General practitioners, opticians and ward doctors need a hand-held ophthalmoscope head: the part that lights the retina through the pupil and lets the examiner look in beside the light. It is used some twenty times a day, often through undilated pupils, and spends the rest in pockets and cases, where dust must not reach the light path. It is wiped with a damp cloth, and no grease may be used near the optics.

It fits the 3.5 V twist-lock handles already in surgeries. No drawing of these is published; our measurements give a nose needing a 14 mm bore 7 mm deep, two opposite round lugs 1.9 mm across reaching 7.5 mm radius, a sprung centre contact and a 19 mm collar. The lamp is the stocked 2.6 W halogen type with a 5.5 mm sleeve, 8 mm flange and key pin.

The examiner needs small and large spots, a slit, a fixation figure and blue light, plus red-free light and a way to suppress the corneal reflection.

We are a medical instrument firm with machining, moulding, presswork and assembly. Suppliers offer castings, forgings, springs, rubber, optics, electronics, plating and painting.

| Target or limit | Value |
|---|---|
| Yearly volume | 40,000 |
| Length, width, depth | at most 85, 50, 35 mm |
| Mass | at most 70 g |
| Correcting powers | at least −20 to +20 D, in 1 D steps from −8 to +8 |
| Widest lit field | at least 8° |
| Sight line to beam | at most 2.5 mm |
| Filter control, end to end | at most 8 mm |
| Finger force on any control | at most 5 N |
| Brow pressure; coupling twist | 10 N; 0.3 N·m |
| Drop onto vinyl floor | 1 m |
| Lamp change | no tools |
| Service | shell opens and closes again undamaged |
| Standard | ISO 10942 |
| Factory cost with lamp | at most £18 |

**Design reasoning**

Heights run up the lamp axis from the neck's mouth. Depths run forward from that axis, toward the patient. The governing loads are 10 N from the brow at the bumper, 67 mm up, 0.3 N·m at the coupling and 5 N from a fingertip.

## Getting light and sight through one small pupil

**1. A notched mirror.** A half-silvered plate would put beam and sight on one line, but light meets it twice: 0.5 × 0.5 = 25% returns, and the lamp is fixed at 2.6 W. I use a front-surface mirror at 45° with a 2.6 mm notch. The beam turns at height 53 and the eye looks through the notch at 55, so the lines are 2 mm apart.

**2. Short lenses.** Condenser and objective are the same bought 6 mm singlet, f 10 mm. The objective's focal plane lies 10 − 2.46/1.52 = 8.4 mm below its flat face, at height 28.6, where the aperture plate sits. The 1.8 mm spot lights 1.8/10 rad = 10°. An f 20 objective would add about 10 mm and make the head 86 mm long.

## Twenty-eight powers under one fingertip

**3. One moulded lens disc.** Separate glass lenses would mean 28 × 40,000 = 1.12 million settings a year, which the cost aim rules out. They are also cramped: a 50 mm wheel would leave about 1.1 mm between 3.2 mm openings for two seats and a web. A single acrylic disc needs no seats. Its lenses stand on a 16.8 mm radius, 3.76 mm apart, with 0.56 mm webs, and run from −25 to +40 D. Polished steel cavities repeat the powers that ISO 10942 will check.

**4. A scalloped rim and a sprung button.** The 45.4 mm ABS rim shows about 1.6 mm at both edges of the shell, so either hand can turn it. An acetal button drops into one of 28 scallops, 0.7 mm deep, and centres the lens.

## Six beams and three filters

**5. A dial for the beams.** Six apertures in a row at 5 mm pitch would need 25 mm of travel. On a 17 mm dial they pass endlessly under a rolling finger. The dial's axis is 5 mm in front of the beam, so its ribs stand out of the housing.

**6. A geared slide for the filters.** Openings of 4 mm clear the beam. A direct slide held to 8 mm of travel would have a 4 mm pitch and no web between them. So the finger slide moves 6.6 mm in all and turns an 8-tooth pinion; a 16-tooth gear on the same body drives the filter rack 13.2 mm the other way. One end is green, the middle open. The other end puts a polariser in the beam and a crossed one in the sight line, against the corneal reflection.

**7. Dry detents.** Dial and slide each have a 2 mm ball on a coil spring. The spring gives about 1.3 N/mm, so 0.7 mm of preload is 0.9 N. The slide feels the rack's friction doubled, so its pockets are 35° against the dial's 27°. Nylon, acetal, polycarbonate and filled PBT run on one another without grease.

## A metal spine inside a light shell

**8. Optics on the neck.** If the shell carried the beam's lenses and mirror, each opening would disturb them. Instead the brass neck holds the lamp, a die-cast zinc base is pressed on its stem, and the PBT mirror holder is pegged and screwed to the base. Brass also returns the lamp current, so there is no wiring.

**9. ABS shell halves.** They hold at least 12 cm³ of plastic. Aluminium at the same walls would add 12 × 1.65 = 20 g or more and break the mass limit.

**10. One ring, two screws.** A ring on M17 × 0.5 clamps the housing's foot against the neck's shoulder and covers the lips of both halves. The brow load tips the foot with 10 × 51.6 = 516 N·mm; contact reaches 5.8 mm from the axis, so 89 N must hold it. I aim for 130 N. Two flats, 14 mm apart and 7.7 mm long, take the twist at 0.3 N·m / 7.7 mm = 39 N.

**11. A closed room for the mirror and filters.** Housing bulkheads, the holder's plate and two windows close it. The slider's 19 mm shield still overlaps its slot by 1 mm at each end. The front window leans 12° and turns its reflection 24° away from the eye. Outside this room, a 7 mm pane closes the peephole, whose 2.9 mm mouth would otherwise let dust straight onto the lens disc. It lies 2.4 mm below the bumper's face, clear of a table top.

## Making

- Housing, cover, rim, retainer: moulded ABS. Draft and openings follow the pull.
- Lens disc, magnifier: moulded acrylic, polished cavities.
- Dial, rack: moulded PC. Slider: PA6. Gear, button: acetal.
- Holder: moulded PBT-GF30 round the steel gear pin. Ring: moulded PBT-GF30, then bored and threaded.
- Neck: turned and milled C360 brass, chromed.
- Base: zinc casting, reamed and painted black.
- Aperture plate: punched stainless steel, blackened. Number film: die-cut PET. Index spring: 301 strip. Detent springs: coiled 301 wire.
- Bumper: compression-moulded EPDM.
- Bought: lamp, glass, polarisers, balls, pin, screws, FKM O-ring.

## Putting it together

1. Fit O-ring, ring and base to the neck; bond the condenser; add spring and ball.
2. Set the dial, with plate and blue filter bonded in, on its pin.
3. Bond objective, mirror and rear window into the holder; screw it down.
4. Add the second spring and ball, rack with its filters bonded in, gear (marks aligned) and slider.
5. Bond the front window into the housing and lower it while a slotted tool holds the slider down.
6. Weld the lens disc into its rim and stick on the number film. Load the cover with index spring, button, magnifier, retainer and wheel; close it.
7. Run the ring up, drive two screws, press in the bumper, bond the peephole's pane into the cover from behind, push in the lamp.

## Check against the brief

| Target | Verdict |
|---|---|
| Size | met: 76.3 × 45.4 × 30.0 mm, over wheel, dial and bumper |
| Mass | met: 62 g |
| Powers | met: −25 to +40 D, 1 D steps from −10 to +10 |
| Lit field | met by geometry: 10°; evenness to be tested |
| Sight line | met: 2 mm |
| Filter travel | met: 6.6 mm |
| Finger force | to be tested; estimate up to 4 N on the slide, before the drag of its dust seal |
| Brow load | to be tested; rests on the 130 N clamp, of which 89 N must remain once the ABS foot and PBT ring have crept; that loss and the ring's tightening torque have to be worked out |
| Twist, drop | to be tested |
| Handle fit | to be tested on several handles, as no drawing is published |
| Lamp change | to be tested: there are reliefs under the flange, but only 3 mm beside it for a fingernail |
| Service | to be tested: bumper, two screws and ring open it, but the bumper must survive repeated removal, and closing needs the slotted tool |
| Dust | missed in part: the lens wheel, dial and condenser stand in the light path outside the closed room, whose joints keep gaps of about 0.1 mm. A pane closes the peephole. Before release, soft seals must close the shell's joints and the openings round wheel, dial and slide; their shape and drag have to be worked out, and a dust test must prove them, with wheel, dial and slide still clicking home within 5 N. The model still lacks these seals |
| Damp wiping | not shown: water can creep in round wheel, dial and slide until the seals are in; a wiping test must follow |
| Dry wear | to be tested |
| ISO 10942 | to be tested |
| Volume | moulding, casting, presswork and bar turning all suit it, but assembly isn't shown: 12 bonds a head make 480,000 a year, whose stations and curing times have to be worked out |
| Cost | not costed; parts and assembly time must be priced against the £18 before release. The one-piece lens disc, shared singlet and wire-free circuit serve it |

Trade-offs I accept, and one still open:

- The fixation cross has coarse 0.3 mm bars because we punch the plate.
- The plate lies behind the dial's plastic floor, which therefore takes the stray light; its temperature must be measured. That heat isn't accepted but open: if it is too much for polycarbonate, a metal shield must go between lamp and dial.
- The housing holds the slider down, so assembly needs the tool.
- The screw bosses may show sink marks on the front.

design.py (build123d, millimetres) builds the pieces and their assembly, and ends with product, the parts list, where each made piece names the folder of its shop programs. Its other words: bodies: what moves as one, the first standing still; joins: how the copies of a body hold; joints: a tree, each at 0 in the pose drawn; holds_by: the pair that keeps a setting, or hand, or load; stops: copies that meet at the end of a range; couples: gears, screws, belts and cables; followers: pushed along until they touch; springs: their two ends; order: each copy with the way it comes from, and how far; show: about six seconds of the product at work; bends: pressed aside as the other moves; part_of: the larger machine; yearly: how many are made in a year; spec: the ratings, loads, sizes and flows of such a product. Part 1 of 2:

FILE: design.py
"""The lamp's axis is y, from the neck's mouth upward; z points to the patient."""
from functools import cache
from math import acos, cos, pi, radians, sin, sqrt, tan

from build123d import *


WALL, DRAFT, PLAY = 1.5, 0.6, 0.1
SPLIT, FLOOR, BACK, REST = -6.5, -11.8, -14.2, -16.5  # shell joint, cover's floor and back, bumper's face

# Housing: rows of (y, half width, height of the face, corner radius) below and above the step
WAIST = [(13.5, 15, 9.7, 13), (16.5, 15, 10.1, 12.6), (19.5, 15, 10.6, 12.2), (22.5, 15.7, 11, 11.7), (25.5, 17.5, 11.5, 11),
         (28.5, 19.3, 11.8, 10), (31.5, 20.4, 12.1, 9), (34.5, 20.9, 12.2, 8.2), (37.5, 20.8, 12.2, 7.6)]
BROW = [(35, 21.3, 12.7, 7.8), (49, 19.5, 11.5, 6.3), (63, 17.4, 9.1, 4.8), (77, 15.2, 5.9, 3.3)]
PLAN = [(15, 19.3), (16.8, 24.5), (21.1, 37.5)]  # the joint's outline turns here
FOOT_Y, STEP_Y, TOP_Y = 14, 36.3, 74.5
SIDE_LEAN, TOP_LEAN, BEVEL, BEVEL_BLEND = 3, 17, 31, 1.2
FACE_R, TOP_R, TOP_EDGE_R = 130, 80, 2.5
FLANGE_Y, FLANGE_HALF, FLANGE_TOP, FLANGE_CORNER_Y = 53, 17.4, 76.3, 74.7
DIAL_GAP_W, DIAL_GAP_Y, WHEEL_GAP_Y = 14.8, (26.45, 34.85), 19.5
SLOT_W, SLOT_Y = 10.4, (38.2, 41.9)
WINDOW_W, WINDOW_Y, SILL = 7, (47.1, 59.2), 4.7
GLASS_W, GLASS_L, GLASS_T, GLASS_Y, GLASS_Z, GLASS_TILT = 9, 12.4, 0.7, 54, 7.2, 12
RIB_T, GLASS_RIM = 1.3, 0.5
LIP_D, LIP_W, LIP_Y = 17, 9, 12.4  # lips under the ring
SCREW_X, SCREW_Y, SCREW_Z, SCREW_D, SCREW_L, PILOT_D = 10, 69, -9.3, 2.2, 9.5, 1.8
BOSS_D, WELL_D, WELL_BOSS_D, SPIGOT, PILOT_END = 4.6, 4.8, 7.2, 0.7, 3
BUMPER_W, BUMPER_Y, BUMPER_SUNK, PLUG_L, PLUG_TIGHT = 29, (61, 73.5), 0.5, 2.2, 0.4
STUD_D, STUD_Y, BARB = 3.6, 68.5, 0.6  # the bumper's barbed stud

# Neck, ring and lamp
NECK_D, MOUTH_D, MOUTH_L, NECK_L, RELIEF_D = 19, 17.4, 1.8, 6.5, 16.4
THREAD_D, THREAD_PITCH, THREAD_Y = 17, 0.5, (9, 12.2)  # M17 x 0.5
COLLAR_D, STEM_D, STEM_Y, STEM_TIGHT = 10, 8, (17.2, 22), 0.03  # the stem's straight knurl bites into the base
SHOULDER_D, SHOULDER_Y, SHOULDER_FLATS, SHOULDER_REAR = 16, FOOT_Y + WALL + 0.2, 14, SPLIT + PLAY  # the ring clamps the housing's foot to it
SOCKET_D, SOCKET_L, SOCKET_EDGE = 14, 7, 0.3  # socket for the 3.5 V twist-lock handle, whose sizes aren't published
LOCK_R, LOCK_Y, LOCK_TURN, ENTRY_D, LOCK_CUT_D = 8, (2.5, 4.5), 45, 3, 6  # its J-grooves, for round lugs 1.9 across that reach to radius 7.5
LOCK_SEAT, RAMP_TURN, SEAT_TURN = 0.4, (62, 67), 69  # depth of the lugs' seats, and the cutter's turn along their 30 degree ramps and at their ends
NOTCH_X, NOTCH_L = (-5.6, -2.1), 0.7
RING_D, RING_Y, RING_EDGE, RING_RIBS = 19.5, 8.5, 0.5, 72
LAMP_D, LAMP_L, LAMP_FLANGE_D, BULB_D, BULB_L = 5.5, 10.5, 8, 4.2, 4.5  # 3.5 V halogen lamp
NAIL_X, NAIL_L, NAIL_DEPTH = 4.8, 6, 1.2  # reliefs under the lamp's flange
KEY_W, KEY_R, KEY_L = 1.5, 3.5, 2  # groove for the lamp's pin
LAMP_BORE, GRIP_D, GRIP_Y, GRIP_W = LAMP_D + 0.03, 7.1, 11, 1.5  # the lamp's bore and the groove in it
O_RING_D, O_RING_CORD = 5.3, 1  # grips the lamp's sleeve, squeezed 20%, where the brass keeps it cool

# Illumination
LENS_D, LENS_EDGE, LENS_BULGE, BEAM_D = 6, 1.5, 0.96, 4.6
CONDENSER_Y, OBJECTIVE_Y, MIRROR_Y = 23.9, 37, 53
TUBE_D, BASE_Y, BASE_HALF, DECK_T, DECK_HALF, CAST_DRAFT = 12, 26.5, 13.8, 2, 13.4, 1
STEM_DRILL, STEM_DRILL_L = 7.8, 5.5
POST_X, POST_Z, POST_SCREW_L, POST_PILOT_D, PEG_D, PEG_Z = 11, -2, 6.5, 2, 1.8, 2
HOLDER_Y, PLATE_Z, PLATE_TOP, FLOOR_W = 35.9, SPLIT + WALL, 66, 17
PLATE = [(19.1, 35), (19.3, 37.5), (17.8, 49), (15.25, PLATE_TOP)]  # follows the housing's wall and shuts the wheel's room off from the optics
DECK_Y = HOLDER_Y + DECK_T + 0.2
HOOD_W, HOOD_Y, HOOD_Z, HOOD_WALL, HOOD_HOLE_D = 10.4, (49.8, 59.5), (-2.6, 4.5), 1.2, 3.8
MIRROR_W, MIRROR_L, MIRROR_T, MIRROR_NOTCH, SIGHT_CLEAR = 7, 5, 0.7, 2.6, 0.9
PANE_W, PANE_L, PANE_T, PANE_Y = 12.5, 10, 0.5, 53.8  # rear window

# Aperture dial
DIAL_D, DIAL_H, DIAL_Y, DIAL_Z, DIAL_RIBS, RIB_DEPTH, RIB_BAND = 17, 7.5, 26.9, 5, 78, 0.2, (1.4, 6.3)
STATIONS, DIAL_HUB_D, DIAL_PIN_D, DIAL_PIN_TOP, PIP_D, PIP_X = 6, 4.6, 2.4, 38, 1, 5.7
DIAL_FOOT = BASE_Y + 2.5 * PLAY - DIAL_Y  # the hub's lower end
FOIL_D, FOIL_T, SPOTS, CROSS_W, SLIT_W = 13.6, 0.2, (0.5, 1, 1.8), 0.3, 0.4
BLUE_D, FILTER_D, FILTER_T, POLAR_L, POLAR_W = 3.6, 5, 0.5, 5.6, 4.4

# Ball detents
BALL_D, BALL_BORE, BALL_DROP, DIAL_SLOPE, SLIDER_SLOPE = 2, 2.1, 0.4, 27, 35
COIL_D, COIL_WIRE, COIL_L, COIL_FREE = 1.9, 0.25, 3.6, 4.3  # short and stiff: the ball stays cupped in its bore until the housing is on
BALL_OUT = BALL_D / 2 - BALL_DROP  # the ball's centre, off the face that has the pockets
COIL_OUT = BALL_OUT + sqrt(BALL_D**2 - (COIL_D - 2 * COIL_WIRE) ** 2) / 2 + COIL_L  # the spring's seat, likewise
DIAL_BALL_X, SLIDER_BALL_X, SLIDER_BALL_Y = 6.5, 5.8, 39.3

# Filter drive
LUG_W, LUG_TOP, LUG_RIBS, LUG_PITCH = 3.8, 13.4, 6, 0.55
THROW = (SLOT_W - LUG_W) / 2
MODULE, PRESSURE, BACKLASH = 0.5, radians(20), 0.03
PINION, PINION_SHIFT, GEAR_TEETH = 8, 0.5, 16
GEAR_Y, GEAR_Z, GEAR_FACE, GEAR_PIN_D, GEAR_PIN_L, GEAR_PIN_Z = 43.4, 5.2, 1.8, 1.5, 6, 2.9
MARK_D, MARK_R = 0.5, 3  # timing marks on gear and rack, which face each other with the slider in the middle
SLIDER_Y, SLIDER_Z, SHIELD_Z, SLIDER_L, SHIELD_L, SLIDER_TEETH = 38, 7.2, (8.95, 9.85), 21, 19, 7
RACK_Y, RACK_T, RACK_L, RACK_TEETH, RAIL_Z, RAIL_H = 48, 1.8, 20.4, 11, (-4.6, -2.7), 1.8
RACK_THROW, FILTER_SEAT_Y = THROW * GEAR_TEETH / PINION, RACK_Y + FILTER_T + 2 * PLAY
FORK_W, FORK_GAP, FORK_TOP, FORK_Y = 5.8, 3.4, -3, RACK_Y + RACK_T + RAIL_H  # frames the viewing polariser
GUIDE_X, GUIDE_L, GUIDE_Y, GUIDE_LEAD = 11.3, 13, (48.3, 49.4), 0.4  # the housing's two ribs over the rack

# Lens wheel
WHEEL_D, WHEEL_Y, WHEEL_Z, RIM_T, SCALLOP_R, SCALLOP_DEPTH = 45.4, 38.2, -11.2, 4, 3.9, 0.7
DIOPTRES = [*range(11), 12, 15, 20, 40, -25, -20, -15, *range(-10, 0)]
DISC_D, DISC_T, LENS_CIRCLE, EYE_LENS_D, ACRYLIC_N = 40.2, 1.8, 16.8, 3.2, 1.49
HUB_D, HUB_Z, DISC_HUB_D, DISC_HUB_H, PEEP_D, PEEP_PANE_D = 6, -9.7, 9.4, 3, 4, 7
TAB_W, TAB_L = 2, 0.9  # keys the scallops to the lenses
NUMBER_R, NUMBER_W, NUMBER_T, FILM_KEY_W, FILM_KEY_R = 12.5, 4, 0.2, 3, 8.5
READOUT_D, READOUT_SEAT_D, READOUT_FLANGE = 6, 8.6, 1.8
RETAINER_D, RETAINER_H, RETAINER_LEAD, RETAINER_TIGHT = 8.8, 3, 0.3, 0.1
RETAINER_Z = REST + WALL + READOUT_FLANGE
BUTTON_W, BUTTON_L, BUTTON_H, NOSE_R = 5, 4.3, 5, 3
LEAF_L, LEAF_SPAN, LEAF_W, LEAF_T, LEAF_BEND, LEAF_FREE, LEAF_R = 33, 28, 4.6, 0.2, 2, 6, 2
DISC_Z, READOUT_Y = WHEEL_Z + RIM_T - DISC_T, WHEEL_Y - NUMBER_R
SIGHT_Y, BUTTON_Y = WHEEL_Y + LENS_CIRCLE, WHEEL_Y + WHEEL_D / 2 - SCALLOP_DEPTH
LEAF_SEAT_Y = BUTTON_Y + BUTTON_L + LEAF_T + LEAF_L / 2 * tan(radians(LEAF_BEND / 2)) - 0.03

CUT, ON = Mode.SUBTRACT, (Align.CENTER, Align.CENTER, Align.MIN)
JOINT = Plane((0, 0, SPLIT), (-1, 0, 0), (0, 0, -1))
GLASS_SEAT = Plane((0, GLASS_Y, GLASS_Z)).rotated((-GLASS_TILT, 0, 0))
MIRROR_FACE = Plane((0, MIRROR_Y, 0)).rotated((45, 0, 0))
MIRROR_FOOT = Plane((0, MIRROR_Y, 0)).rotated((-45, 0, 0)).offset(-MIRROR_L / 2)


def across(y, lean=0):
    """The plane square to the lamp's axis at y, its sketch in x and z; lean tips it about the shell joint for draft."""
    return Plane(Pos(0, y, SPLIT) * Rot(90 - lean, 0, 0) * Pos(0, -SPLIT))


def drafted(shape, plane, length, taper=DRAFT, mode=Mode.ADD):
    """Extrudes a flat shape from a plane, with draft."""
    add(plane * extrude(shape, length, taper=taper, mode=Mode.PRIVATE), mode=mode)


def block(w, y0, y1, z0, z1, x=0, r=0, taper=DRAFT, mode=Mode.ADD):
    """A rib, pad or pocket along z, which narrows from z0 to z1."""
    with BuildSketch() as foot:
        RectangleRounded(w, y1 - y0, r) if r else Rectangle(w, y1 - y0)
    drafted(foot.sketch, Plane((x, (y0 + y1) / 2, z0), (1, 0, 0), (0, 0, z1 - z0)), abs(z1 - z0), taper, mode)


def post(d, start, taper=0, mode=Mode.ADD, y=None, z=None):
    """A round boss or hole from the point start to the level y or z, toward which it narrows."""
    run = Vector(0, y - start[1], 0) if z is None else Vector(0, 0, z - start[2])
    with BuildSketch() as foot:
        Circle(d / 2)
    drafted(foot.sketch, Plane(start, (1, 0, 0), run), run.length, taper, mode)


def spin(points, axis=Axis.Z, mode=Mode.ADD):
    """Revolves a profile of (radius, place along the axis)."""
    with BuildSketch(Plane.XZ if axis == Axis.Z else Plane.XY) as profile:
        with BuildLine():
            Polyline(points, close=True)
        make_face()
    revolve(profile.sketch, axis, mode=mode)


def pocket(slope):
    """Sinks a detent cone into a face that looks down."""
    depth = BALL_D / 2 / cos(radians(slope)) - BALL_OUT
    Cone(depth / tan(radians(slope)), 0, depth, align=ON, mode=CUT)


def shell_section(row, inset, below):
    """A crowned face, round corners and leaning sides, carried on below the joint."""
    y, half, face, corner = row
    side = lambda z: half - inset - (z - SPLIT) * tan(radians(SIDE_LEAN))
    top = face - inset
    edge = top - side(top) ** 2 / (2 * FACE_R)
    with BuildSketch(across(y)) as section:
        with BuildLine():
            Polyline((-side(edge), edge), (-side(SPLIT - below), SPLIT - below), (side(SPLIT - below), SPLIT - below), (side(edge), edge))
            ThreePointArc((side(edge), edge), (0, top), (-side(edge), edge))
        make_face()
        fillet(section.vertices().group_by(Axis.Y)[-1], corner - inset)
    return section.sketch


def arch(r, plane):
    """A half round on the lamp's axis, with drafted legs that pass the joint."""
    foot = r + 12 * tan(radians(2))
    with BuildSketch(plane) as shape:
        with BuildLine():
            Polyline((-r, 0), (-foot, -12), (foot, -12), (r, 0))
            ThreePointArc((r, 0), (0, r), (-r, 0))
        make_face()
    return shape.sketch


def waist(inset):
    """The housing below its step, bevelled down to the ring."""
    with BuildPart() as form:
        loft([shell_section(row, inset, 1) for row in WAIST])
        loft([arch(RING_D / 2 + min(y, 8) / tan(radians(BEVEL)), across(FOOT_Y + inset + y, DRAFT)) for y in (-1, 8, 30)], ruled=True, mode=Mode.INTERSECT)
        if not inset:
            fillet(max(form.edges().filter_by_position(Axis.Y, FOOT_Y - 0.3, WAIST[2][0]), key=lambda edge: edge.length), BEVEL_BLEND)
        split(bisect_by=across(FOOT_Y + inset, DRAFT), keep=Keep.BOTTOM)
    return form.part


@cache
def shell(inset=0):
    """The housing's outer form, or the room that lies inset under it."""
    with BuildPart() as form:
        loft([shell_section(row, inset, 2) for row in BROW])
        split(bisect_by=across(STEP_Y, 1), keep=Keep.BOTTOM)
        fillet(form.faces().sort_by(Axis.Y)[0].edges().sort_by(Axis.Z)[1:], 0.15)
        post(2 * (TOP_R - inset + 3 * tan(radians(TOP_LEAN))), (0, TOP_Y - TOP_R, SPLIT - 3), TOP_LEAN, Mode.INTERSECT, z=20)
        fillet(form.faces().filter_by(GeomType.CONE)[0].edges().sort_by(Axis.Z)[1:], TOP_EDGE_R - inset)
        add(waist(inset))
        split(bisect_by=Plane.XY.offset(SPLIT - inset / 3))
    return form.part


@cache
def outline():
    """The plan of the shell joint."""
    foot, (hip, *curve) = RING_D / 2 + 0.2, PLAN
    with BuildSketch() as plan:
        with BuildLine():
            Polyline((0, FOOT_Y), (foot, FOOT_Y), (hip[0], FOOT_Y + (hip[0] - foot) * tan(radians(BEVEL))), hip)
            hollow = TangentArc(hip, curve[0], tangent=(0, 1))
            TangentArc(*curve, tangent=hollow % 1)
            Line(curve[1], (FLANGE_HALF, FLANGE_CORNER_Y))
            mirror(about=Plane.YZ)
            ThreePointArc((FLANGE_HALF, FLANGE_CORNER_Y), (0, FLANGE_TOP), (-FLANGE_HALF, FLANGE_CORNER_Y))
        make_face()
        fillet(plan.vertices().group_by(Axis.Y)[-1], 2.5)
    return plan.sketch


@cache
def housing_openings():
    """Dial gap, slider slot and the light window with its sloping sill."""
    with BuildPart() as tools:
        block(DIAL_GAP_W, *DIAL_GAP_Y, 14, 9, r=0.3, taper=0)
        block(SLOT_W, *SLOT_Y, 14, 9, r=0.2, taper=0)
        for z, w, y0, y1 in ((12, WINDOW_W, *WINDOW_Y), (5, WINDOW_W - 0.4, WINDOW_Y[0] + SILL, WINDOW_Y[1] - 0.2)):
            with BuildSketch(Plane((0, (y0 + y1) / 2, z))):
                RectangleRounded(w, y1 - y0, 0.7)
        loft()
    return tools.part


def neck_gap():
    """The housing drops over the neck's collar by this gap, which the ring hides."""
    return extrude(arch(COLLAR_D / 2 + PLAY / 2, across(LIP_Y - 1)), -5.5, mode=Mode.PRIVATE)


def make_front_housing():
    with BuildPart() as guides:  # hold the rack's outer end down beside its teeth, so that it can't cock
        block(GUIDE_L, *GUIDE_Y, 12, GEAR_Z + GEAR_FACE + PLAY, x=GUIDE_X)
        chamfer(guides.edges().group_by(Axis.Z)[0].sort_by(Axis.X)[0], GUIDE_LEAD)
        mirror(about=Plane.YZ)
    with BuildPart() as inside:
        block(GLASS_W + 1.8, WINDOW_Y[0] - 0.4, WINDOW_Y[1] + 1.8, 12, 4)  # window tunnel, with a rebate for the pane
        split(bisect_by=GLASS_SEAT.offset(-GLASS_RIM))
        with BuildSketch(GLASS_SEAT):
            Rectangle(GLASS_W + 2 * PLAY, GLASS_L + 5 * PLAY)
        extrude(amount=1, dir=(0, 0, -1), mode=CUT)
        add(guides.part)
        block(46, HOLDER_Y, HOLDER_Y + RIB_T, 12, PLATE_Z + PLAY)  # two bulkheads meet the mirror holder and keep dust out
        block(46, PLATE_TOP, PLATE_TOP + RIB_T, 9, SPLIT + PLAY)
        block(2 * (DECK_HALF + PLAY), HOLDER_Y - 1, HOLDER_Y + 3, SPLIT, SHIELD_Z[0], mode=CUT)
        block(SLOT_W + 3, HOLDER_Y + 1, GEAR_Y - 0.5, 13, SHIELD_Z[1] + PLAY)  # the slider runs on this land all round its slot
        block(2, GEAR_Y - GEAR_PIN_D / 2, GEAR_Y + 2, 13, GEAR_PIN_Z + GEAR_PIN_L + 2 * PLAY)  # keeps the gear on its pin
        for side in (-1, 1):
            block(WALL, FOOT_Y + 1, STEM_Y[0], 9, SPLIT, x=side * (SHOULDER_FLATS + WALL) / 2)  # keys the neck by its flats
            block(2, FOOT_Y + 1, SHOULDER_Y, 9, SPLIT, x=side * (SHOULDER_FLATS - 1) / 2, taper=0)  # square land for the neck's shoulder
            post(BOSS_D + 0.4, (side * SCREW_X, SCREW_Y, 12), DRAFT, z=SPLIT - SPIGOT)
            block(1.4, SCREW_Y, TOP_Y, 12, SPLIT + 1, x=side * SCREW_X)
    with BuildPart() as flange:
        extrude(Pos(Z=SPLIT) * outline(), WALL)
        fillet(flange.edges().group_by(Axis.Z)[-1].filter_by_position(Axis.Y, FLANGE_Y, 80), 0.7)
        split(bisect_by=across(FLANGE_Y), keep=Keep.BOTTOM)
    with BuildPart() as lip:
        block(LIP_W, LIP_Y, FOOT_Y + 1, 0, 9, taper=1)
        post(LIP_D, (0, 0, 0), mode=Mode.INTERSECT, y=20)
    with BuildPart() as land:  # square land for the ring
        post(LIP_D + 1.6, (0, FOOT_Y, 0), y=FOOT_Y + 0.5)
        post(LIP_D - PLAY, (0, FOOT_Y, 0), mode=CUT, y=FOOT_Y + 0.5)
        split(bisect_by=Plane.XY.offset(SPLIT))
    with BuildPart() as housing:
        add([shell(), flange.part, lip.part, land.part])
        add(shell(WALL) - inside.part, mode=CUT)
        for side in (-1, 1):
            post(BOSS_D, (side * SCREW_X, SCREW_Y, SPLIT + 0.5), z=SPLIT - SPIGOT)
            post(PILOT_D, (side * SCREW_X, SCREW_Y, SPLIT - SPIGOT), DRAFT, CUT, z=PILOT_END)
        add([housing_openings(), neck_gap()], mode=CUT)
    return housing.part


@cache
def cover_room():
    with BuildPart() as room:
        drafted(offset(outline(), -WALL, mode=Mode.PRIVATE), JOINT, SPLIT - FLOOR, 1)
        split(bisect_by=across(FLANGE_Y - 1), keep=Keep.BOTTOM)
        post(WHEEL_D + 0.6, (0, WHEEL_Y, SPLIT), 1, z=FLOOR)
        block(WHEEL_D + 5, WHEEL_GAP_Y, FLANGE_Y, SPLIT, FLOOR, taper=1)  # the wheel looks out at both edges
    return room.part

def make_rear_cover():
    with BuildPart() as cover:
        drafted(outline(), JOINT, SPLIT - BACK, 1)
        fillet(cover.edges().group_by(Axis.Z)[0], 1)
        add(cover_room(), mode=CUT)
        with BuildSketch(across(LIP_Y)):  # lip
            Circle(LIP_D / 2)
            with Locations((0, SPLIT)):
                Rectangle(LIP_W, 5, align=(Align.CENTER, Align.MAX), mode=Mode.INTERSECT)
        extrude(amount=LIP_Y - FOOT_Y - 0.5)
        block(COLLAR_D + 0.3, FOOT_Y, FOOT_Y + 1.2, SPLIT, -(COLLAR_D + PLAY) / 2)  # fills the housing's gap behind the neck's collar
        # Hub, peephole and readout bezel
        post(DISC_HUB_D, (0, WHEEL_Y, FLOOR), z=HUB_Z)
        post(HUB_D, (0, WHEEL_Y, HUB_Z), DRAFT, z=SPLIT)
        post(HUB_D - 2.6, (0, WHEEL_Y, SPLIT), 1, CUT, z=FLOOR)
        post(PEEP_D + 2, (0, SIGHT_Y, BACK), 33, CUT, z=FLOOR)
        post(PEEP_PANE_D + 2 * PLAY, (0, SIGHT_Y, BACK), DRAFT, CUT, z=BACK + PLAY + GLASS_T)  # seat for the peephole's pane
        post(READOUT_SEAT_D + 4.4, (0, READOUT_Y, BACK), 15, z=REST)
        post(RETAINER_D + 2.6, (0, READOUT_Y, FLOOR), DRAFT, z=RETAINER_Z + RETAINER_H)
        post(RETAINER_D - RETAINER_TIGHT, (0, READOUT_Y, RETAINER_Z), mode=CUT, z=SPLIT)
        post(READOUT_SEAT_D, (0, READOUT_Y, RETAINER_Z), DRAFT, CUT, z=REST + WALL)
        post(READOUT_D + 2 * PLAY, (0, READOUT_Y, FLOOR), mode=CUT, z=REST)
        # Bumper's seat, screw wells, button guides, and seats for the leaf's ends
        block(BUMPER_W + 2 * PLAY, BUMPER_Y[0] - PLAY, BUMPER_Y[1] + PLAY, BACK, BACK + BUMPER_SUNK, r=3, taper=0, mode=CUT)
        post(STUD_D, (0, STUD_Y, BACK), mode=CUT, z=FLOOR)
        for side in (-1, 1):
            at = (side * SCREW_X, SCREW_Y)
            post(WELL_BOSS_D, (*at, FLOOR), DRAFT, z=SPLIT)
            block(WALL, BUTTON_Y + 1.2, BUTTON_Y + BUTTON_L - 0.5, FLOOR, SPLIT - 0.2, x=side * (BUTTON_W / 2 + PLAY + WALL / 2))
            block(3.4, LEAF_SEAT_Y, LEAF_SEAT_Y + 1.2, FLOOR, SPLIT - 0.2, x=side * (LEAF_SPAN + 3.4) / 2)
            post(WELL_D, (*at, BACK), DRAFT, CUT, z=SCREW_Z)
            post(BOSS_D + 2 * PLAY, (*at, SPLIT), mode=CUT, z=SPLIT - SPIGOT)
            post(SCREW_D + 0.2, (*at, SPLIT), mode=CUT, z=SCREW_Z)
    return cover.part

def make_brow_bumper():
    """A barbed stud snaps through the cover's floor; two plugs are squeezed into the screw wells."""
    seat = BACK + BUMPER_SUNK
    with BuildPart() as bumper:
        block(BUMPER_W, *BUMPER_Y, seat, REST, r=3, taper=3)
        fillet(bumper.edges().group_by(Axis.Z)[0], 2)
        post(STUD_D, (0, STUD_Y, seat), z=FLOOR)
        post(STUD_D + 2 * BARB, (0, STUD_Y, FLOOR), 25, z=FLOOR + 2)
        for side in (-1, 1):
            post(WELL_D + PLUG_TIGHT, (side * SCREW_X, SCREW_Y, seat), DRAFT, z=seat + PLUG_L)
    return bumper.part


def neck_profile():
    """The neck's outside as (radius, y), from the stem's end to the mouth."""
    stem, shoulder, collar, thread, relief, neck = (d / 2 for d in (STEM_D, SHOULDER_D, COLLAR_D, THREAD_D, RELIEF_D, NECK_D))
    return [(stem - 0.3, STEM_Y[1]), (stem, STEM_Y[1] - 0.6), (stem, STEM_Y[0]), (shoulder, STEM_Y[0]), (shoulder, SHOULDER_Y), (collar, SHOULDER_Y), (collar, THREAD_Y[1]),
            (thread - 0.5, THREAD_Y[1]), (thread, THREAD_Y[1] - 0.5), (thread, THREAD_Y[0]), (relief, THREAD_Y[0]), (relief, NECK_L),
            (neck - 0.4, NECK_L), (neck, NECK_L - 0.4), (neck, MOUTH_L), (MOUTH_D / 2, 0)]


def make_neck():
    socket, bore, twist = SOCKET_D / 2, LAMP_BORE / 2, CenterArc((0, 0), LOCK_R - LOCK_CUT_D / 2, 0, -LOCK_TURN)
    turned = lambda angle: Vector(twist.radius, 0).rotate(Axis.Z, -angle)
    with BuildPart() as seat:  # the handle's spring draws each lug down this ramp and against its groove's end
        for start, level in ((RAMP_TURN[1], -1), (RAMP_TURN[0], 0), (RAMP_TURN[0], 1)):
            with BuildSketch(across(LOCK_Y[0] + level * LOCK_SEAT)):
                SlotCenterPoint((turned(start) + turned(SEAT_TURN)) / 2, turned(start), LOCK_CUT_D)
        loft(ruled=True)
    with BuildPart() as neck:
        spin([*neck_profile(), (socket + SOCKET_EDGE, 0), (socket, SOCKET_EDGE), (socket, SOCKET_L),
              (bore + SOCKET_EDGE, SOCKET_L), (bore, SOCKET_L + SOCKET_EDGE), (bore, STEM_Y[1])], Axis.Y)
        with BuildSketch(across(SHOULDER_Y)):  # flats: two key the housing, the third clears the lens wheel
            Circle(NECK_D / 2)
            with Locations((0, SHOULDER_REAR)):
                Rectangle(SHOULDER_FLATS, NECK_D, align=(Align.CENTER, Align.MIN), mode=CUT)
        extrude(amount=SHOULDER_Y - STEM_Y[0], mode=CUT)
        post(GRIP_D, (0, GRIP_Y - GRIP_W / 2, 0), mode=CUT, y=GRIP_Y + GRIP_W / 2)
        with BuildSketch(across(0)):  # entries for the handle's lugs
            SlotOverall(2 * LOCK_R, ENTRY_D)
        extrude(amount=-LOCK_Y[1], mode=CUT)
        with BuildSketch(across(LOCK_Y[0])):  # the lugs turn to the ends of these grooves
            with PolarLocations(0, 2):
                SlotArc(twist, LOCK_CUT_D)
        extrude(amount=LOCK_Y[0] - LOCK_Y[1], mode=CUT)
        add([seat.part, seat.part.rotate(Axis.Y, 180)], mode=CUT)
        with BuildSketch(across(SOCKET_L)):  # two fingernails reach under the lamp's flange here
            with PolarLocations(NAIL_X, 2):
                SlotOverall(NAIL_L, ENTRY_D, rotation=90)
        extrude(amount=-NAIL_DEPTH, mode=CUT)
        with BuildSketch(across(SOCKET_L)):  # groove for the lamp's pin
            SlotCenterPoint((0, KEY_R / 2), (0, KEY_R), KEY_W)
        extrude(amount=-KEY_L, mode=CUT)
        with BuildSketch():  # notch in the rim
            Polygon((NOTCH_X[0] - NOTCH_L, 0), (NOTCH_X[1], 0), (NOTCH_X[1], NOTCH_L), (NOTCH_X[0], NOTCH_L), align=None)
        extrude(amount=NECK_D, mode=CUT)
    return neck.part


def ribs(d, count, band):
    """A straight knurl between two heights, with draft."""
    corners = [(2 * pi * (k + part) / count, sunk) for k in range(count) for part, sunk in ((-0.2, 0), (0.2, 0), (0.5, RIB_DEPTH))]
    sections = []
    for z in band:
        r = d / 2 - (z - band[0]) * tan(radians(0.8))
        with BuildSketch(Plane.XY.offset(z)) as section:
            Polygon(*[((r - sunk) * cos(a), (r - sunk) * sin(a)) for a, sunk in corners], align=None)
        sections.append(section.sketch)
    loft(sections, ruled=True)


def make_retaining_ring():
    height = FOOT_Y - RING_Y
    with BuildPart() as ring:
        Cylinder(RING_D / 2 - RIB_DEPTH - 0.1, height, align=ON)
        fillet(ring.edges().group_by(Axis.Z)[0], RING_EDGE - 0.1)
        ribs(RING_D, RING_RIBS, (RING_EDGE, height - RING_EDGE / 2))
        Hole(THREAD_D / 2)
        post(LIP_D + 2 * PLAY, (0, 0, height), mode=CUT, z=THREAD_Y[1] - RING_Y)
    return ring.part


def base_casting():
    """Tube, deck, the dial's pin, and two pillars with pegs and screw holes for the mirror holder."""
    under, seat = BASE_Y - DECK_T, DIAL_Y - COIL_OUT
    with BuildPart() as base:
        with BuildSketch(across(under)) as deck:
            Polygon((-BASE_HALF, SHOULDER_REAR), (BASE_HALF, SHOULDER_REAR), (BASE_HALF, 3.4), (7, 7.8), (-7, 7.8), (-BASE_HALF, 3.4), align=None)
            fillet(deck.vertices(), 1)
        extrude(amount=-DECK_T)
        post(TUBE_D, (0, under, 0), CAST_DRAFT, y=STEM_Y[0])
        with BuildSketch(mode=Mode.PRIVATE) as boss:  # takes the dial's spring and ball
            SlotCenterPoint((0.7 * DIAL_BALL_X, 0.7 * DIAL_Z), (DIAL_BALL_X, DIAL_Z), BALL_BORE + 2.2)
        drafted(boss.sketch, across(under), under - seat + 1.1, CAST_DRAFT)
        with BuildSketch(mode=Mode.PRIVATE) as pillar:
            Circle(SCREW_D + 0.1)
            SlotCenterPoint((0, (POST_Z - PEG_Z) / 2), (0, POST_Z - PEG_Z), PEG_D + 0.8)
            fillet(pillar.vertices().filter_by_position(Axis.Y, -SCREW_D, -1), 0.8)
        for side in (-1, 1):
            drafted(pillar.sketch, Plane((side * POST_X, BASE_Y, POST_Z), (1, 0, 0), (0, 1, 0)), HOLDER_Y - BASE_Y, CAST_DRAFT)
        fillet([edge for face in base.faces().filter_by(Axis.Y).sort_by(SortBy.AREA)[-2:] for root in face.inner_wires() for edge in root.edges()], 0.3)
        post(DIAL_PIN_D, (0, BASE_Y, DIAL_Z), CAST_DRAFT, y=DIAL_PIN_TOP)
        for side in (-1, 1):
            post(PEG_D, (side * POST_X, HOLDER_Y, PEG_Z), 2, y=DECK_Y - 0.4)
            post(POST_PILOT_D, (side * POST_X, HOLDER_Y, POST_Z), CAST_DRAFT, CUT, y=DECK_Y - POST_SCREW_L - 0.8)
        post(STEM_D - 0.5, (0, STEM_Y[0], 0), 2, CUT, y=STEM_Y[1] + 0.6)
        post(BEAM_D + 0.4, (0, STEM_Y[1], 0), mode=CUT, y=BASE_Y)
        post(LENS_D + PLAY, (0, CONDENSER_Y, 0), mode=CUT, y=BASE_Y)
        post(BALL_BORE, (DIAL_BALL_X, BASE_Y, DIAL_Z), DRAFT, CUT, y=seat)
        block(2.4, CONDENSER_Y + 0.8, BASE_Y, 0, SPLIT, taper=0, mode=CUT)  # lights the dioptre number
    return base.part


def make_optical_base():
    """The casting, drilled and reamed for the neck's stem."""
    reamed, drilled, end = (STEM_D - STEM_TIGHT) / 2, STEM_DRILL / 2, STEM_Y[0] + STEM_DRILL_L
    with BuildPart() as base:
        add(base_casting())
        spin([(0, STEM_Y[0]), (reamed, STEM_Y[0]), (reamed, end - 0.5), (drilled, end - 0.5), (drilled, end), (0, end + drilled / tan(radians(59)))], Axis.Y, CUT)
    return base.part


def hood_window(mode=Mode.ADD):
    """The opening behind the mirror hood: sight passage, room for the viewing polariser, and the rear window's rebate."""
    block(HOOD_W + 0.6, HOOD_Y[0] - 0.2, HOOD_Y[1] - WALL, SPLIT, HOOD_Z[0], mode=mode)
    block(PANE_W + 2 * PLAY, PANE_Y - PANE_L / 2 - PLAY, PANE_Y + PANE_L / 2 + PLAY, SPLIT, SPLIT + PANE_T, mode=mode)


def holder_bores():
    """Objective's seat, beam, and holes for the base's pin, pegs and screws."""
    with BuildPart() as bores:
        post(LENS_D + PLAY, (0, HOLDER_Y, 0), y=OBJECTIVE_Y + LENS_EDGE + LENS_BULGE * (1 - (BEAM_D / LENS_D) ** 2) + 0.03)
        post(BEAM_D, (0, HOLDER_Y, 0), DRAFT, y=RACK_Y + PLAY)
        post(HOOD_HOLE_D, (0, RACK_Y, 0), DRAFT, y=HOOD_Y[0] + HOOD_WALL + 0.8)
        post(DIAL_PIN_D - 2 * PLAY, (0, HOLDER_Y, DIAL_Z), CAST_DRAFT, y=DIAL_PIN_TOP + 2 * PLAY)
        for side in (-1, 1):
            post(PEG_D + PLAY, (side * POST_X, HOLDER_Y, PEG_Z), y=DECK_Y)
            post(SCREW_D + 2 * PLAY, (side * POST_X, HOLDER_Y, POST_Z), y=DECK_Y)
    return bores.part


def gear_pin():
    """A dowel that is moulded into the mirror holder."""
    return Pos(0, GEAR_Y, GEAR_PIN_Z) * make_round(GEAR_PIN_D, GEAR_PIN_L, 0.15)


def make_mirror_holder():
    front, room = GEAR_Z - PLAY, (HOOD_Y[0] + HOOD_WALL, HOOD_Y[1] - WALL, HOOD_Z[1], HOOD_Z[0])
    with BuildPart() as mirror_room:
        block(MIRROR_W + 3 * PLAY, *room)
        split(bisect_by=MIRROR_FACE.offset(-MIRROR_T))  # the mirror lies on two ledges
        split(bisect_by=MIRROR_FOOT)  # and stands against this stop
        block(MIRROR_W - 2.6, *room)
    with BuildPart() as holder:
        with BuildSketch(Plane.XY.offset(SPLIT)):
            Polygon(*PLATE, *[(-x, y) for x, y in reversed(PLATE)], align=None)
        extrude(amount=WALL)
        block(HOOD_W, *HOOD_Y, PLATE_Z, HOOD_Z[1])  # the rack runs on its front wall
        add(mirror_room.part, mode=CUT)
        hood_window(CUT)
        block(2 * DECK_HALF, HOLDER_Y - 1, DECK_Y, SPLIT, SHIELD_Z[0])  # deck, on which the slider runs
        block(2 * SLIDER_BALL_X + BALL_BORE + 2.2, HOLDER_Y, SLIDER_BALL_Y + 2.2, PLATE_Z, SLIDER_Z - PLAY)  # slider's bed
        block(BEAM_D + 2.8, DECK_Y, RACK_Y - 1, PLATE_Z, front)  # beam tube
        block(FLOOR_W, RACK_Y - 1.7, RACK_Y, PLATE_Z, front)  # rack's floor
        split(bisect_by=across(HOLDER_Y), keep=Keep.BOTTOM)
        post(MODULE * (GEAR_TEETH + 2) + 0.6, (0, GEAR_Y, front), mode=CUT, z=SLIDER_Z)
        add(holder_bores(), mode=CUT)
        add(gear_pin(), mode=CUT)
        block(BEAM_D - 0.4, GEAR_Y - 2, GEAR_Y + 3, SPLIT, PLATE_Z + 1, r=0.5, taper=0, mode=CUT)
        for side in (-1, 1):  # the right bore takes spring and ball; the others core the bed out
            post(BALL_BORE, (side * SLIDER_BALL_X, SLIDER_BALL_Y, SLIDER_Z), mode=CUT, z=SLIDER_Z - COIL_OUT)
            post(BALL_BORE, (side * SLIDER_BALL_X, SLIDER_BALL_Y, SPLIT), mode=CUT, z=SLIDER_Z - COIL_OUT - 1.2)
    return holder.part


def stations(r=DIAL_Z, start=90):
    return PolarLocations(r, STATIONS, start)


def make_aperture_dial():
    with BuildPart() as dial:
        Cylinder(DIAL_D / 2 - RIB_DEPTH - 0.1, DIAL_H, align=ON)
        fillet(dial.edges().group_by(Axis.Z)[0], 0.6)
        fillet(dial.edges().group_by(Axis.Z)[-1], 0.3)
        ribs(DIAL_D, DIAL_RIBS, RIB_BAND)
        post(FOIL_D + 0.4, (0, 0, DIAL_H), DRAFT, CUT, z=WALL)
        post(DIAL_HUB_D, (0, 0, WALL), DRAFT, z=HOLDER_Y - PLAY / 2 - DIAL_Y)
        post(DIAL_HUB_D - 0.4, (0, 0, 0), z=DIAL_FOOT)
        post(PIP_D, (PIP_X, 0, WALL), z=WALL + 0.6)  # keys the aperture plate
        post(DIAL_PIN_D + 1.5 * PLAY, (0, 0, DIAL_FOOT), CAST_DRAFT, CUT, z=HOLDER_Y - DIAL_Y)
        with stations():
            Hole(SPOTS[2] / 2 + 0.3)
        with stations(DIAL_BALL_X, 0):
            pocket(DIAL_SLOPE)
    return dial.part


def make_aperture_plate():
    """Large spot, fixation cross, slit, cobalt, micro spot and small spot."""
    micro, small, large = SPOTS
    with BuildPart() as plate:
        with BuildSketch():
            Circle(FOIL_D / 2)
            Circle((DIAL_HUB_D + PLAY) / 2, mode=CUT)
            with Locations((PIP_X, 0)):
                Circle((PIP_D + PLAY) / 2, mode=CUT)
            at = stations().local_locations
            for place, d in ((at[0], large), (at[3], large), (at[4], micro), (at[5], small), (at[1], large)):
                with Locations(place):
                    Circle(d / 2, mode=CUT)
            with Locations(at[1]):  # fixation cross
                Rectangle(large + 0.2, CROSS_W)
                Rectangle(CROSS_W, large + 0.2)
            with Locations(at[2]):
                SlotOverall(large, SLIT_W, mode=CUT)
        extrude(amount=FOIL_T)
    return plate.part


def rack_teeth(count, line, way):
    """Straight teeth about the pitch line y = line, pointing up (1) or down (-1)."""
    at = lambda h: (pi * MODULE / 4 - BACKLASH / 2 - h * tan(PRESSURE), line + way * h)
    (x0, y0), (x1, y1) = at(-1.3 * MODULE), at(MODULE)
    with GridLocations(pi * MODULE, 0, count, 1):
        Polygon(*[(-x0, y0), (x0, y0), (x1, y1), (-x1, y1)][::way], align=None)


def make_slider():
    line = GEAR_Y - MODULE * (PINION / 2 + PINION_SHIFT)
    with BuildPart() as slider:
        with BuildSketch(Plane.XY.offset(SLIDER_Z)):
            with Locations((0, SLIDER_Y)):
                Rectangle(SLIDER_L, line - 1.25 * MODULE - SLIDER_Y, align=(Align.CENTER, Align.MIN))
            rack_teeth(SLIDER_TEETH, line, 1)
        extrude(amount=SHIELD_Z[0] - SLIDER_Z)
        block(SHIELD_L, SLIDER_Y, GEAR_Y - GEAR_PIN_D / 2 - 0.2, *SHIELD_Z, taper=0)  # hides the teeth
        block(LUG_W, SLOT_Y[0] + 0.15, SLOT_Y[1] - 0.15, SHIELD_Z[1], LUG_TOP, r=0.3, taper=1.5)
        with BuildSketch(across(SLOT_Y[0])):
            with Locations((0, LUG_TOP)), GridLocations(LUG_PITCH, 0, LUG_RIBS - 1, 1):
                RegularPolygon(0.17, 4)
        extrude(amount=SLOT_Y[0] - SLOT_Y[1], mode=CUT)
        with Locations((SLIDER_BALL_X, SLIDER_BALL_Y, SLIDER_Z)), GridLocations(THROW, 0, 3, 1):
            pocket(SLIDER_SLOPE)
    return slider.part


def involute(teeth, shift, addendum):
    """A spur gear's section, with a gap on each axis."""
    r = MODULE * teeth / 2
    base, root, tip = r * cos(PRESSURE), r - MODULE * (1.25 - shift), r + MODULE * addendum
    inv = lambda a: tan(a) - a
    half = lambda q: (pi / 2 + 2 * shift * tan(PRESSURE) - BACKLASH / MODULE) / teeth + inv(PRESSURE) - inv(acos(min(base / q, 1)))
    flank = [(q * cos(half(q)), q * sin(half(q))) for q in (root - 0.1, *(base + (tip - base) * (k / 4) ** 1.5 for k in range(5)))]
    with BuildSketch() as tooth:
        with BuildLine():
            Polyline((flank[0][0], 0), *flank[:2])
            Spline(flank[1:])
            Line(flank[-1], (flank[-1][0], 0))
            mirror(about=Plane.XZ)
        make_face()
    with BuildSketch() as gear:
        Circle(root)
        with PolarLocations(0, teeth, 180 / teeth):
            add(tooth.sketch)
    return gear.sketch


def make_stepped_gear():
    with BuildPart() as gear:
        extrude(involute(GEAR_TEETH, 0, 1), GEAR_FACE)
        extrude(Pos(Z=GEAR_FACE) * involute(PINION, PINION_SHIFT, 1.3), GEAR_FACE)
        Hole((GEAR_PIN_D + PLAY) / 2)
        post(MARK_D, (0, MARK_R, GEAR_FACE), mode=CUT, z=GEAR_FACE - MARK_D / 2)
    return gear.part

def make_filter_rack():
    """A wedge that matches the draft of its guide, with a rail behind the hood and a fork for the viewing polariser."""
    top = RACK_Y + RACK_T
    with BuildPart() as rack:
        block(RACK_L, RACK_Y, top, GEAR_Z, PLATE_Z + PLAY)
        block(RACK_L - 0.4, top - 0.2, FORK_Y, *RAIL_Z, taper=0)
        with BuildSketch(mode=Mode.PRIVATE) as fork:
            Rectangle(FORK_W, FORK_TOP - RAIL_Z[0])
            Rectangle(FORK_GAP, RAIL_H, mode=CUT)
        for prong in fork.faces():
            drafted(prong, Plane((RACK_THROW, FORK_Y, (FORK_TOP + RAIL_Z[0]) / 2), (1, 0, 0), (0, 1, 0)), POLAR_L)
        block(POLAR_W + PLAY, FORK_Y, FORK_Y + POLAR_L, FORK_TOP - FILTER_T, 0, x=RACK_THROW, taper=0, mode=CUT)
        with BuildSketch(Plane.XY.offset(GEAR_Z)):
            with Locations((0, RACK_Y)):
                Rectangle(RACK_TEETH * pi * MODULE, RACK_T, align=(Align.CENTER, Align.MIN))
            rack_teeth(RACK_TEETH, GEAR_Y + MODULE * GEAR_TEETH / 2, -1)
        extrude(amount=GEAR_FACE)
        post(MARK_D, (0, FILTER_SEAT_Y, GEAR_Z + GEAR_FACE), mode=CUT, y=top)
        for k in (-1, 0, 1):
            post(FILTER_D - 1, (k * RACK_THROW, RACK_Y, 0), mode=CUT, y=top)
        with BuildSketch(across(FILTER_SEAT_Y)):  # seats; the oblong one sets the polariser's axis
            with Locations((-RACK_THROW, 0)):
                Circle((FILTER_D + PLAY) / 2)
            with Locations((RACK_THROW, 0)):
                Rectangle(POLAR_L + PLAY, POLAR_W + PLAY)
        extrude(amount=FILTER_SEAT_Y - RACK_Y, mode=CUT)
    return rack.part


def make_wheel_rim():
    r = WHEEL_D / 2
    with BuildPart() as rim:
        with BuildSketch(mode=Mode.PRIVATE) as scallops:
            Circle(r)
            with PolarLocations(r - SCALLOP_DEPTH + SCALLOP_R, len(DIOPTRES)):
                Circle(SCALLOP_R, mode=CUT)
            fillet(scallops.vertices(), 0.8)
        loft([scallops.sketch, Pos(Z=RIM_T) * scallops.sketch.scale(1 - RIM_T * tan(radians(1)) / r)], ruled=True)
        post(DISC_D + 2 * PLAY, (0, 0, RIM_T), 1, CUT, z=RIM_T - DISC_T)
        block(2 * TAB_L - 3 * PLAY, PLAY - TAB_W / 2, TAB_W / 2 - PLAY, RIM_T - DISC_T, RIM_T, x=-DISC_D / 2, taper=0)
        post(2 * LENS_CIRCLE + EYE_LENS_D + 1, (0, 0, RIM_T), 1, CUT, z=0)
    return rim.part

def make_lens_disc():
    """One sunk lens for each power, plano on the examiner's side."""
    r, sunk = EYE_LENS_D / 2, 0.3
    with BuildPart() as disc:
        Cylinder(DISC_D / 2, DISC_T, align=ON)
        post(DISC_HUB_D, (0, 0, HUB_Z - DISC_Z), z=HUB_Z - DISC_Z + DISC_HUB_H)
        block(FILM_KEY_R, -FILM_KEY_W / 2, FILM_KEY_W / 2, 0, -0.5, x=FILM_KEY_R / 2, r=0.6, taper=0)  # keys the numbers to the lenses
        Hole(HUB_D / 2 + PLAY)
        block(2 * TAB_L, -TAB_W / 2, TAB_W / 2, 0, DISC_T, x=-DISC_D / 2, taper=0, mode=CUT)
        for place, power in zip(PolarLocations(LENS_CIRCLE, len(DIOPTRES), 90).local_locations, DIOPTRES):
            bulge = r**2 * power / (2000 * (ACRYLIC_N - 1))
            with BuildSketch(Plane.XZ.shift_origin((0, 0, DISC_T - sunk)), mode=Mode.PRIVATE) as well:
                with BuildLine():
                    Polyline((0, bulge), (0, sunk), (r, sunk), (r, 0))
                    TangentArc((0, bulge), (r, 0), tangent=(1, 0)) if power else Line((0, 0), (r, 0))
                make_face()
            add(place * revolve(well.sketch, Axis.Z, mode=Mode.PRIVATE), mode=CUT)
    return disc.part


def make_number_film():
    with BuildPart() as film:
        Cylinder(NUMBER_R + NUMBER_W / 2, NUMBER_T, align=ON)
        Hole((DISC_HUB_D + PLAY) / 2)
        block(FILM_KEY_R + PLAY, -(FILM_KEY_W + PLAY) / 2, (FILM_KEY_W + PLAY) / 2, 0, NUMBER_T, x=(FILM_KEY_R + PLAY) / 2, r=0.5, taper=0, mode=CUT)
    return film.part


def make_index_button():
    with BuildPart() as button:
        with BuildSketch():
            with Locations((0, NOSE_R)):
                Circle(NOSE_R)
                Rectangle(2 * NOSE_R, BUTTON_L, align=(Align.CENTER, Align.MIN))
            Rectangle(BUTTON_W, BUTTON_L, align=(Align.CENTER, Align.MIN), mode=Mode.INTERSECT)
        extrude(amount=BUTTON_H, taper=DRAFT)
        post(BUTTON_W / 2, (0, BUTTON_L / 2 + 0.1, BUTTON_H), 1, CUT, z=1.2)
    return button.part


def make_index_spring():
    """A shallow V; its knee bears on the button and its ends slide on two seats in the cover."""
    half = radians(LEAF_BEND / 2)
    with BuildPart() as leaf:
        with BuildSketch():
            with BuildLine():
                knee = CenterArc((0, LEAF_R + LEAF_T), LEAF_R + LEAF_T / 2, 270 - LEAF_BEND / 2, LEAF_BEND)
                for end, way in ((0, -1), (1, 1)):
                    Line(knee @ end, knee @ end + Vector(way * cos(half), sin(half)) * (LEAF_L - knee.length) / 2)
            trace(line_width=LEAF_T)
        extrude(amount=LEAF_W)
    return leaf.part


def make_magnifier():
    r = READOUT_D / 2
    with BuildPart() as lens:
        with BuildSketch(Plane.XZ):
            with BuildLine():
                Polyline((0, -1.3), (0, READOUT_FLANGE), (READOUT_SEAT_D / 2 - PLAY, READOUT_FLANGE), (READOUT_SEAT_D / 2 - PLAY, 0), (r, 0), (r, -0.5))
                TangentArc((0, -1.3), (r, -0.5), tangent=(1, 0))
            make_face()
        revolve(axis=Axis.Z)
    return lens.part


def make_magnifier_retainer():
    with BuildPart() as sleeve:
        Cylinder(RETAINER_D / 2, RETAINER_H, align=ON)
        chamfer(sleeve.edges().group_by(Axis.Z)[0], RETAINER_LEAD)
        post(READOUT_D, (0, 0, RETAINER_H), DRAFT, CUT, z=0)
    return sleeve.part


def make_detent_spring():
    with BuildPart() as coil:
        Cylinder(COIL_D / 2, COIL_L, align=ON)
        Hole(COIL_D / 2 - COIL_WIRE)
    return coil.part


# Bought parts
def make_lamp():
    """Centre contact, flange, sleeve (the return, through the neck), bulb and key pin."""
    r = LAMP_D / 2
    with BuildPart() as lamp:
        spin([(0, -1.8), (1, -1.8), (1, -0.8), (LAMP_FLANGE_D / 2, -0.8), (LAMP_FLANGE_D / 2, 0), (r, 0), (r, LAMP_L - 0.8), (r - 0.4, LAMP_L),
              (BULB_D / 2, LAMP_L), (BULB_D / 2, LAMP_L + BULB_L), (0, LAMP_L + BULB_L)], Axis.Y)
        fillet(lamp.edges().group_by(Axis.Y)[-1], 1.8)
        post(KEY_W - 2 * PLAY, (0, KEY_L / 2, 0), z=KEY_R + 0.2)
    return lamp.part


def make_o_ring():
    with BuildPart() as ring:
        Torus((O_RING_D + O_RING_CORD) / 2, O_RING_CORD / 2)
    return ring.part


def make_lens():
    r, top = LENS_D / 2, LENS_EDGE + LENS_BULGE
    with BuildPart() as lens:
        with BuildSketch(Plane.XZ):
            with BuildLine():
                Polyline((0, top), (0, 0), (r, 0), (r, LENS_EDGE))
                TangentArc((0, top), (r, LENS_EDGE), tangent=(1, 0))
            make_face()
        revolve(axis=Axis.Z)
    return lens.part


def make_mirror():
    with BuildPart() as glass:
        with BuildSketch():
            Rectangle(MIRROR_W, MIRROR_L)
            with Locations((0, MIRROR_L / 2 + SIGHT_CLEAR)):
                SlotOverall(MIRROR_L, MIRROR_NOTCH, rotation=90, mode=CUT)
        extrude(amount=-MIRROR_T)
    return glass.part


def make_pane(w, length, t):
    with BuildPart() as pane:
        Box(w, length, t, align=ON)
    return pane.part


def make_round(d, length, edge=0):
    """A filter or round pane, or with a chamfered edge a dowel pin."""
    with BuildPart() as piece:
        Cylinder(d / 2, length, align=ON)
        if edge:
            chamfer(piece.edges().filter_by(GeomType.CIRCLE), edge)
    return piece.part


def make_screw(length):
    r = SCREW_D / 2
    with BuildPart() as screw:
        spin([(0, -length), (0.2, -length), (r, 1.76 - length), (r, 0), (2.1, 0), (2.1, 1.06), (1.4, 1.83), (0, 1.83)])
    return screw.part


def make_ball():
    with BuildPart() as ball:
        Sphere(BALL_D / 2)
    return ball.part


if __name__ == "__main__":
    head = Pos(Z=-REST)
    upright = lambda x, y, z: head * Pos(x, y, z) * Rot(-90, 0, 0)  # a piece's z along the lamp's axis
    dial, lens, screw, ball, coil = upright(0, DIAL_Y, DIAL_Z), make_lens(), make_screw(SCREW_L), make_ball(), make_detent_spring()
    assembly = Compound(children=[
        head * make_front_housing(),  # Front housing
        head * make_rear_cover(),  # Rear cover
        head * make_brow_bumper(),  # Brow bumper
        *[head * Pos(side * SCREW_X, SCREW_Y, SCREW_Z) * Rot(180, 0, 0) * screw for side in (-1, 1)],  # Screw
        head * GLASS_SEAT.offset(-GLASS_T).location * make_pane(GLASS_W, GLASS_L, GLASS_T),  # Front window
        head * Pos(0, SIGHT_Y, BACK + PLAY) * make_round(PEEP_PANE_D, GLASS_T),  # Peephole pane
        head * make_neck(),  # Neck
        upright(0, RING_Y, 0) * make_retaining_ring(),  # Retaining ring
        upright(0, GRIP_Y, 0) * make_o_ring(),  # O-ring
        head * Pos(Y=SOCKET_L) * make_lamp(),  # Lamp
        head * make_optical_base(),  # Optical base
        upright(0, CONDENSER_Y, 0) * lens,  # Condenser lens
        dial * make_aperture_dial(),  # Aperture dial
        dial * Pos(Z=WALL) * make_aperture_plate(),  # Aperture plate
        dial * Pos(0, -DIAL_Z, WALL + FOIL_T) * make_round(BLUE_D, FILTER_T),  # Cobalt filter
        upright(DIAL_BALL_X, DIAL_Y - COIL_OUT, DIAL_Z) * coil,  # Detent spring-1
        upright(DIAL_BALL_X, DIAL_Y - BALL_OUT, DIAL_Z) * ball,  # Detent ball-1
        head * make_mirror_holder(),  # Mirror holder
        *[upright(side * POST_X, DECK_Y - (POST_Z - SPLIT) * tan(radians(DRAFT)), POST_Z) * make_screw(POST_SCREW_L) for side in (-1, 1)],  # Holder screw
        head * Pos(0, PANE_Y, SPLIT) * make_pane(PANE_W, PANE_L, PANE_T),  # Rear window
        upright(0, OBJECTIVE_Y, 0) * lens,  # Objective lens
        head * MIRROR_FACE.location * make_mirror(),  # Mirror
        head * Pos(SLIDER_BALL_X, SLIDER_BALL_Y, SLIDER_Z - COIL_OUT) * coil,  # Detent spring-2
        head * Pos(SLIDER_BALL_X, SLIDER_BALL_Y, SLIDER_Z - BALL_OUT) * ball,  # Detent ball-2
        head * make_slider(),  # Slider
        head * gear_pin(),  # Gear pin
        head * Pos(0, GEAR_Y, GEAR_Z) * make_stepped_gear(),  # Stepped gear
        head * make_filter_rack(),  # Filter rack
        upright(-RACK_THROW, FILTER_SEAT_Y - FILTER_T, 0) * make_round(FILTER_D, FILTER_T),  # Red-free filter
        upright(RACK_THROW, FILTER_SEAT_Y - FILTER_T, 0) * make_pane(POLAR_L, POLAR_W, FILTER_T),  # Beam polariser
        head * Pos(RACK_THROW, FORK_Y + POLAR_L / 2, FORK_TOP - FILTER_T) * make_pane(POLAR_W, POLAR_L, FILTER_T),  # Viewing polariser
        head * Pos(0, WHEEL_Y, WHEEL_Z) * make_wheel_rim(),  # Wheel rim
        head * Pos(0, WHEEL_Y, DISC_Z) * make_lens_disc(),  # Lens disc
        head * Pos(0, WHEEL_Y, DISC_Z - NUMBER_T) * make_number_film(),  # Number film
        head * Pos(0, BUTTON_Y, FLOOR) * make_index_button(),  # Index button
        head * Pos(0, BUTTON_Y + BUTTON_L, (FLOOR + SPLIT - LEAF_W) / 2) * make_index_spring(),  # Index spring
        head * Pos(0, READOUT_Y, REST + WALL) * make_magnifier(),  # Magnifier
        head * Pos(0, READOUT_Y, RETAINER_Z) * make_magnifier_retainer(),  # Magnifier retainer
    ])


def at(x, y, z):
    return [x, y, z - REST]


def made(name, material, finish, **more):
    return {name: {"folder": name.lower().replace(" ", "_"), "material": material, "finish": finish, **more}}


def glass(name, bought, finish="clear glass", material="glass"):
    return {name: {"bought": bought, "material": material, "finish": finish}}


def put(way, travel, *copies, **more):
    return [{"put": [copy], "from": way, "travel": travel, **more} for copy in copies]


def group(name, first, *steps):
    return {"group": name, "steps": [{"put": [first]}, *steps]}


X, UP, DOWN, FRONT, REAR = [1, 0, 0], [0, 1, 0], [0, -1, 0], [0, 0, 1], [0, 0, -1]
BLACK, SINGLET = "#161616 plastic", "singlet lens 6 mm, plano-convex, f 10 mm, glass"
POLARISER = f"laminated linear polariser {POLAR_L} x {POLAR_W} x {FILTER_T}, axis along its length"
RING_BACK = {"Retaining ring-1": [0, LIP_Y - FOOT_Y - 0.2, 0]}  # run back on its thread while the shells close
CLICK, PER_DEGREE = 360 / len(DIOPTRES), pi * MODULE / 360

product = {
    "name": "Coaxial ophthalmoscope head, 3.5 V",
    "yearly": 40000,
    "part_of": "ophthalmoscope with a 3.5 V battery handle",
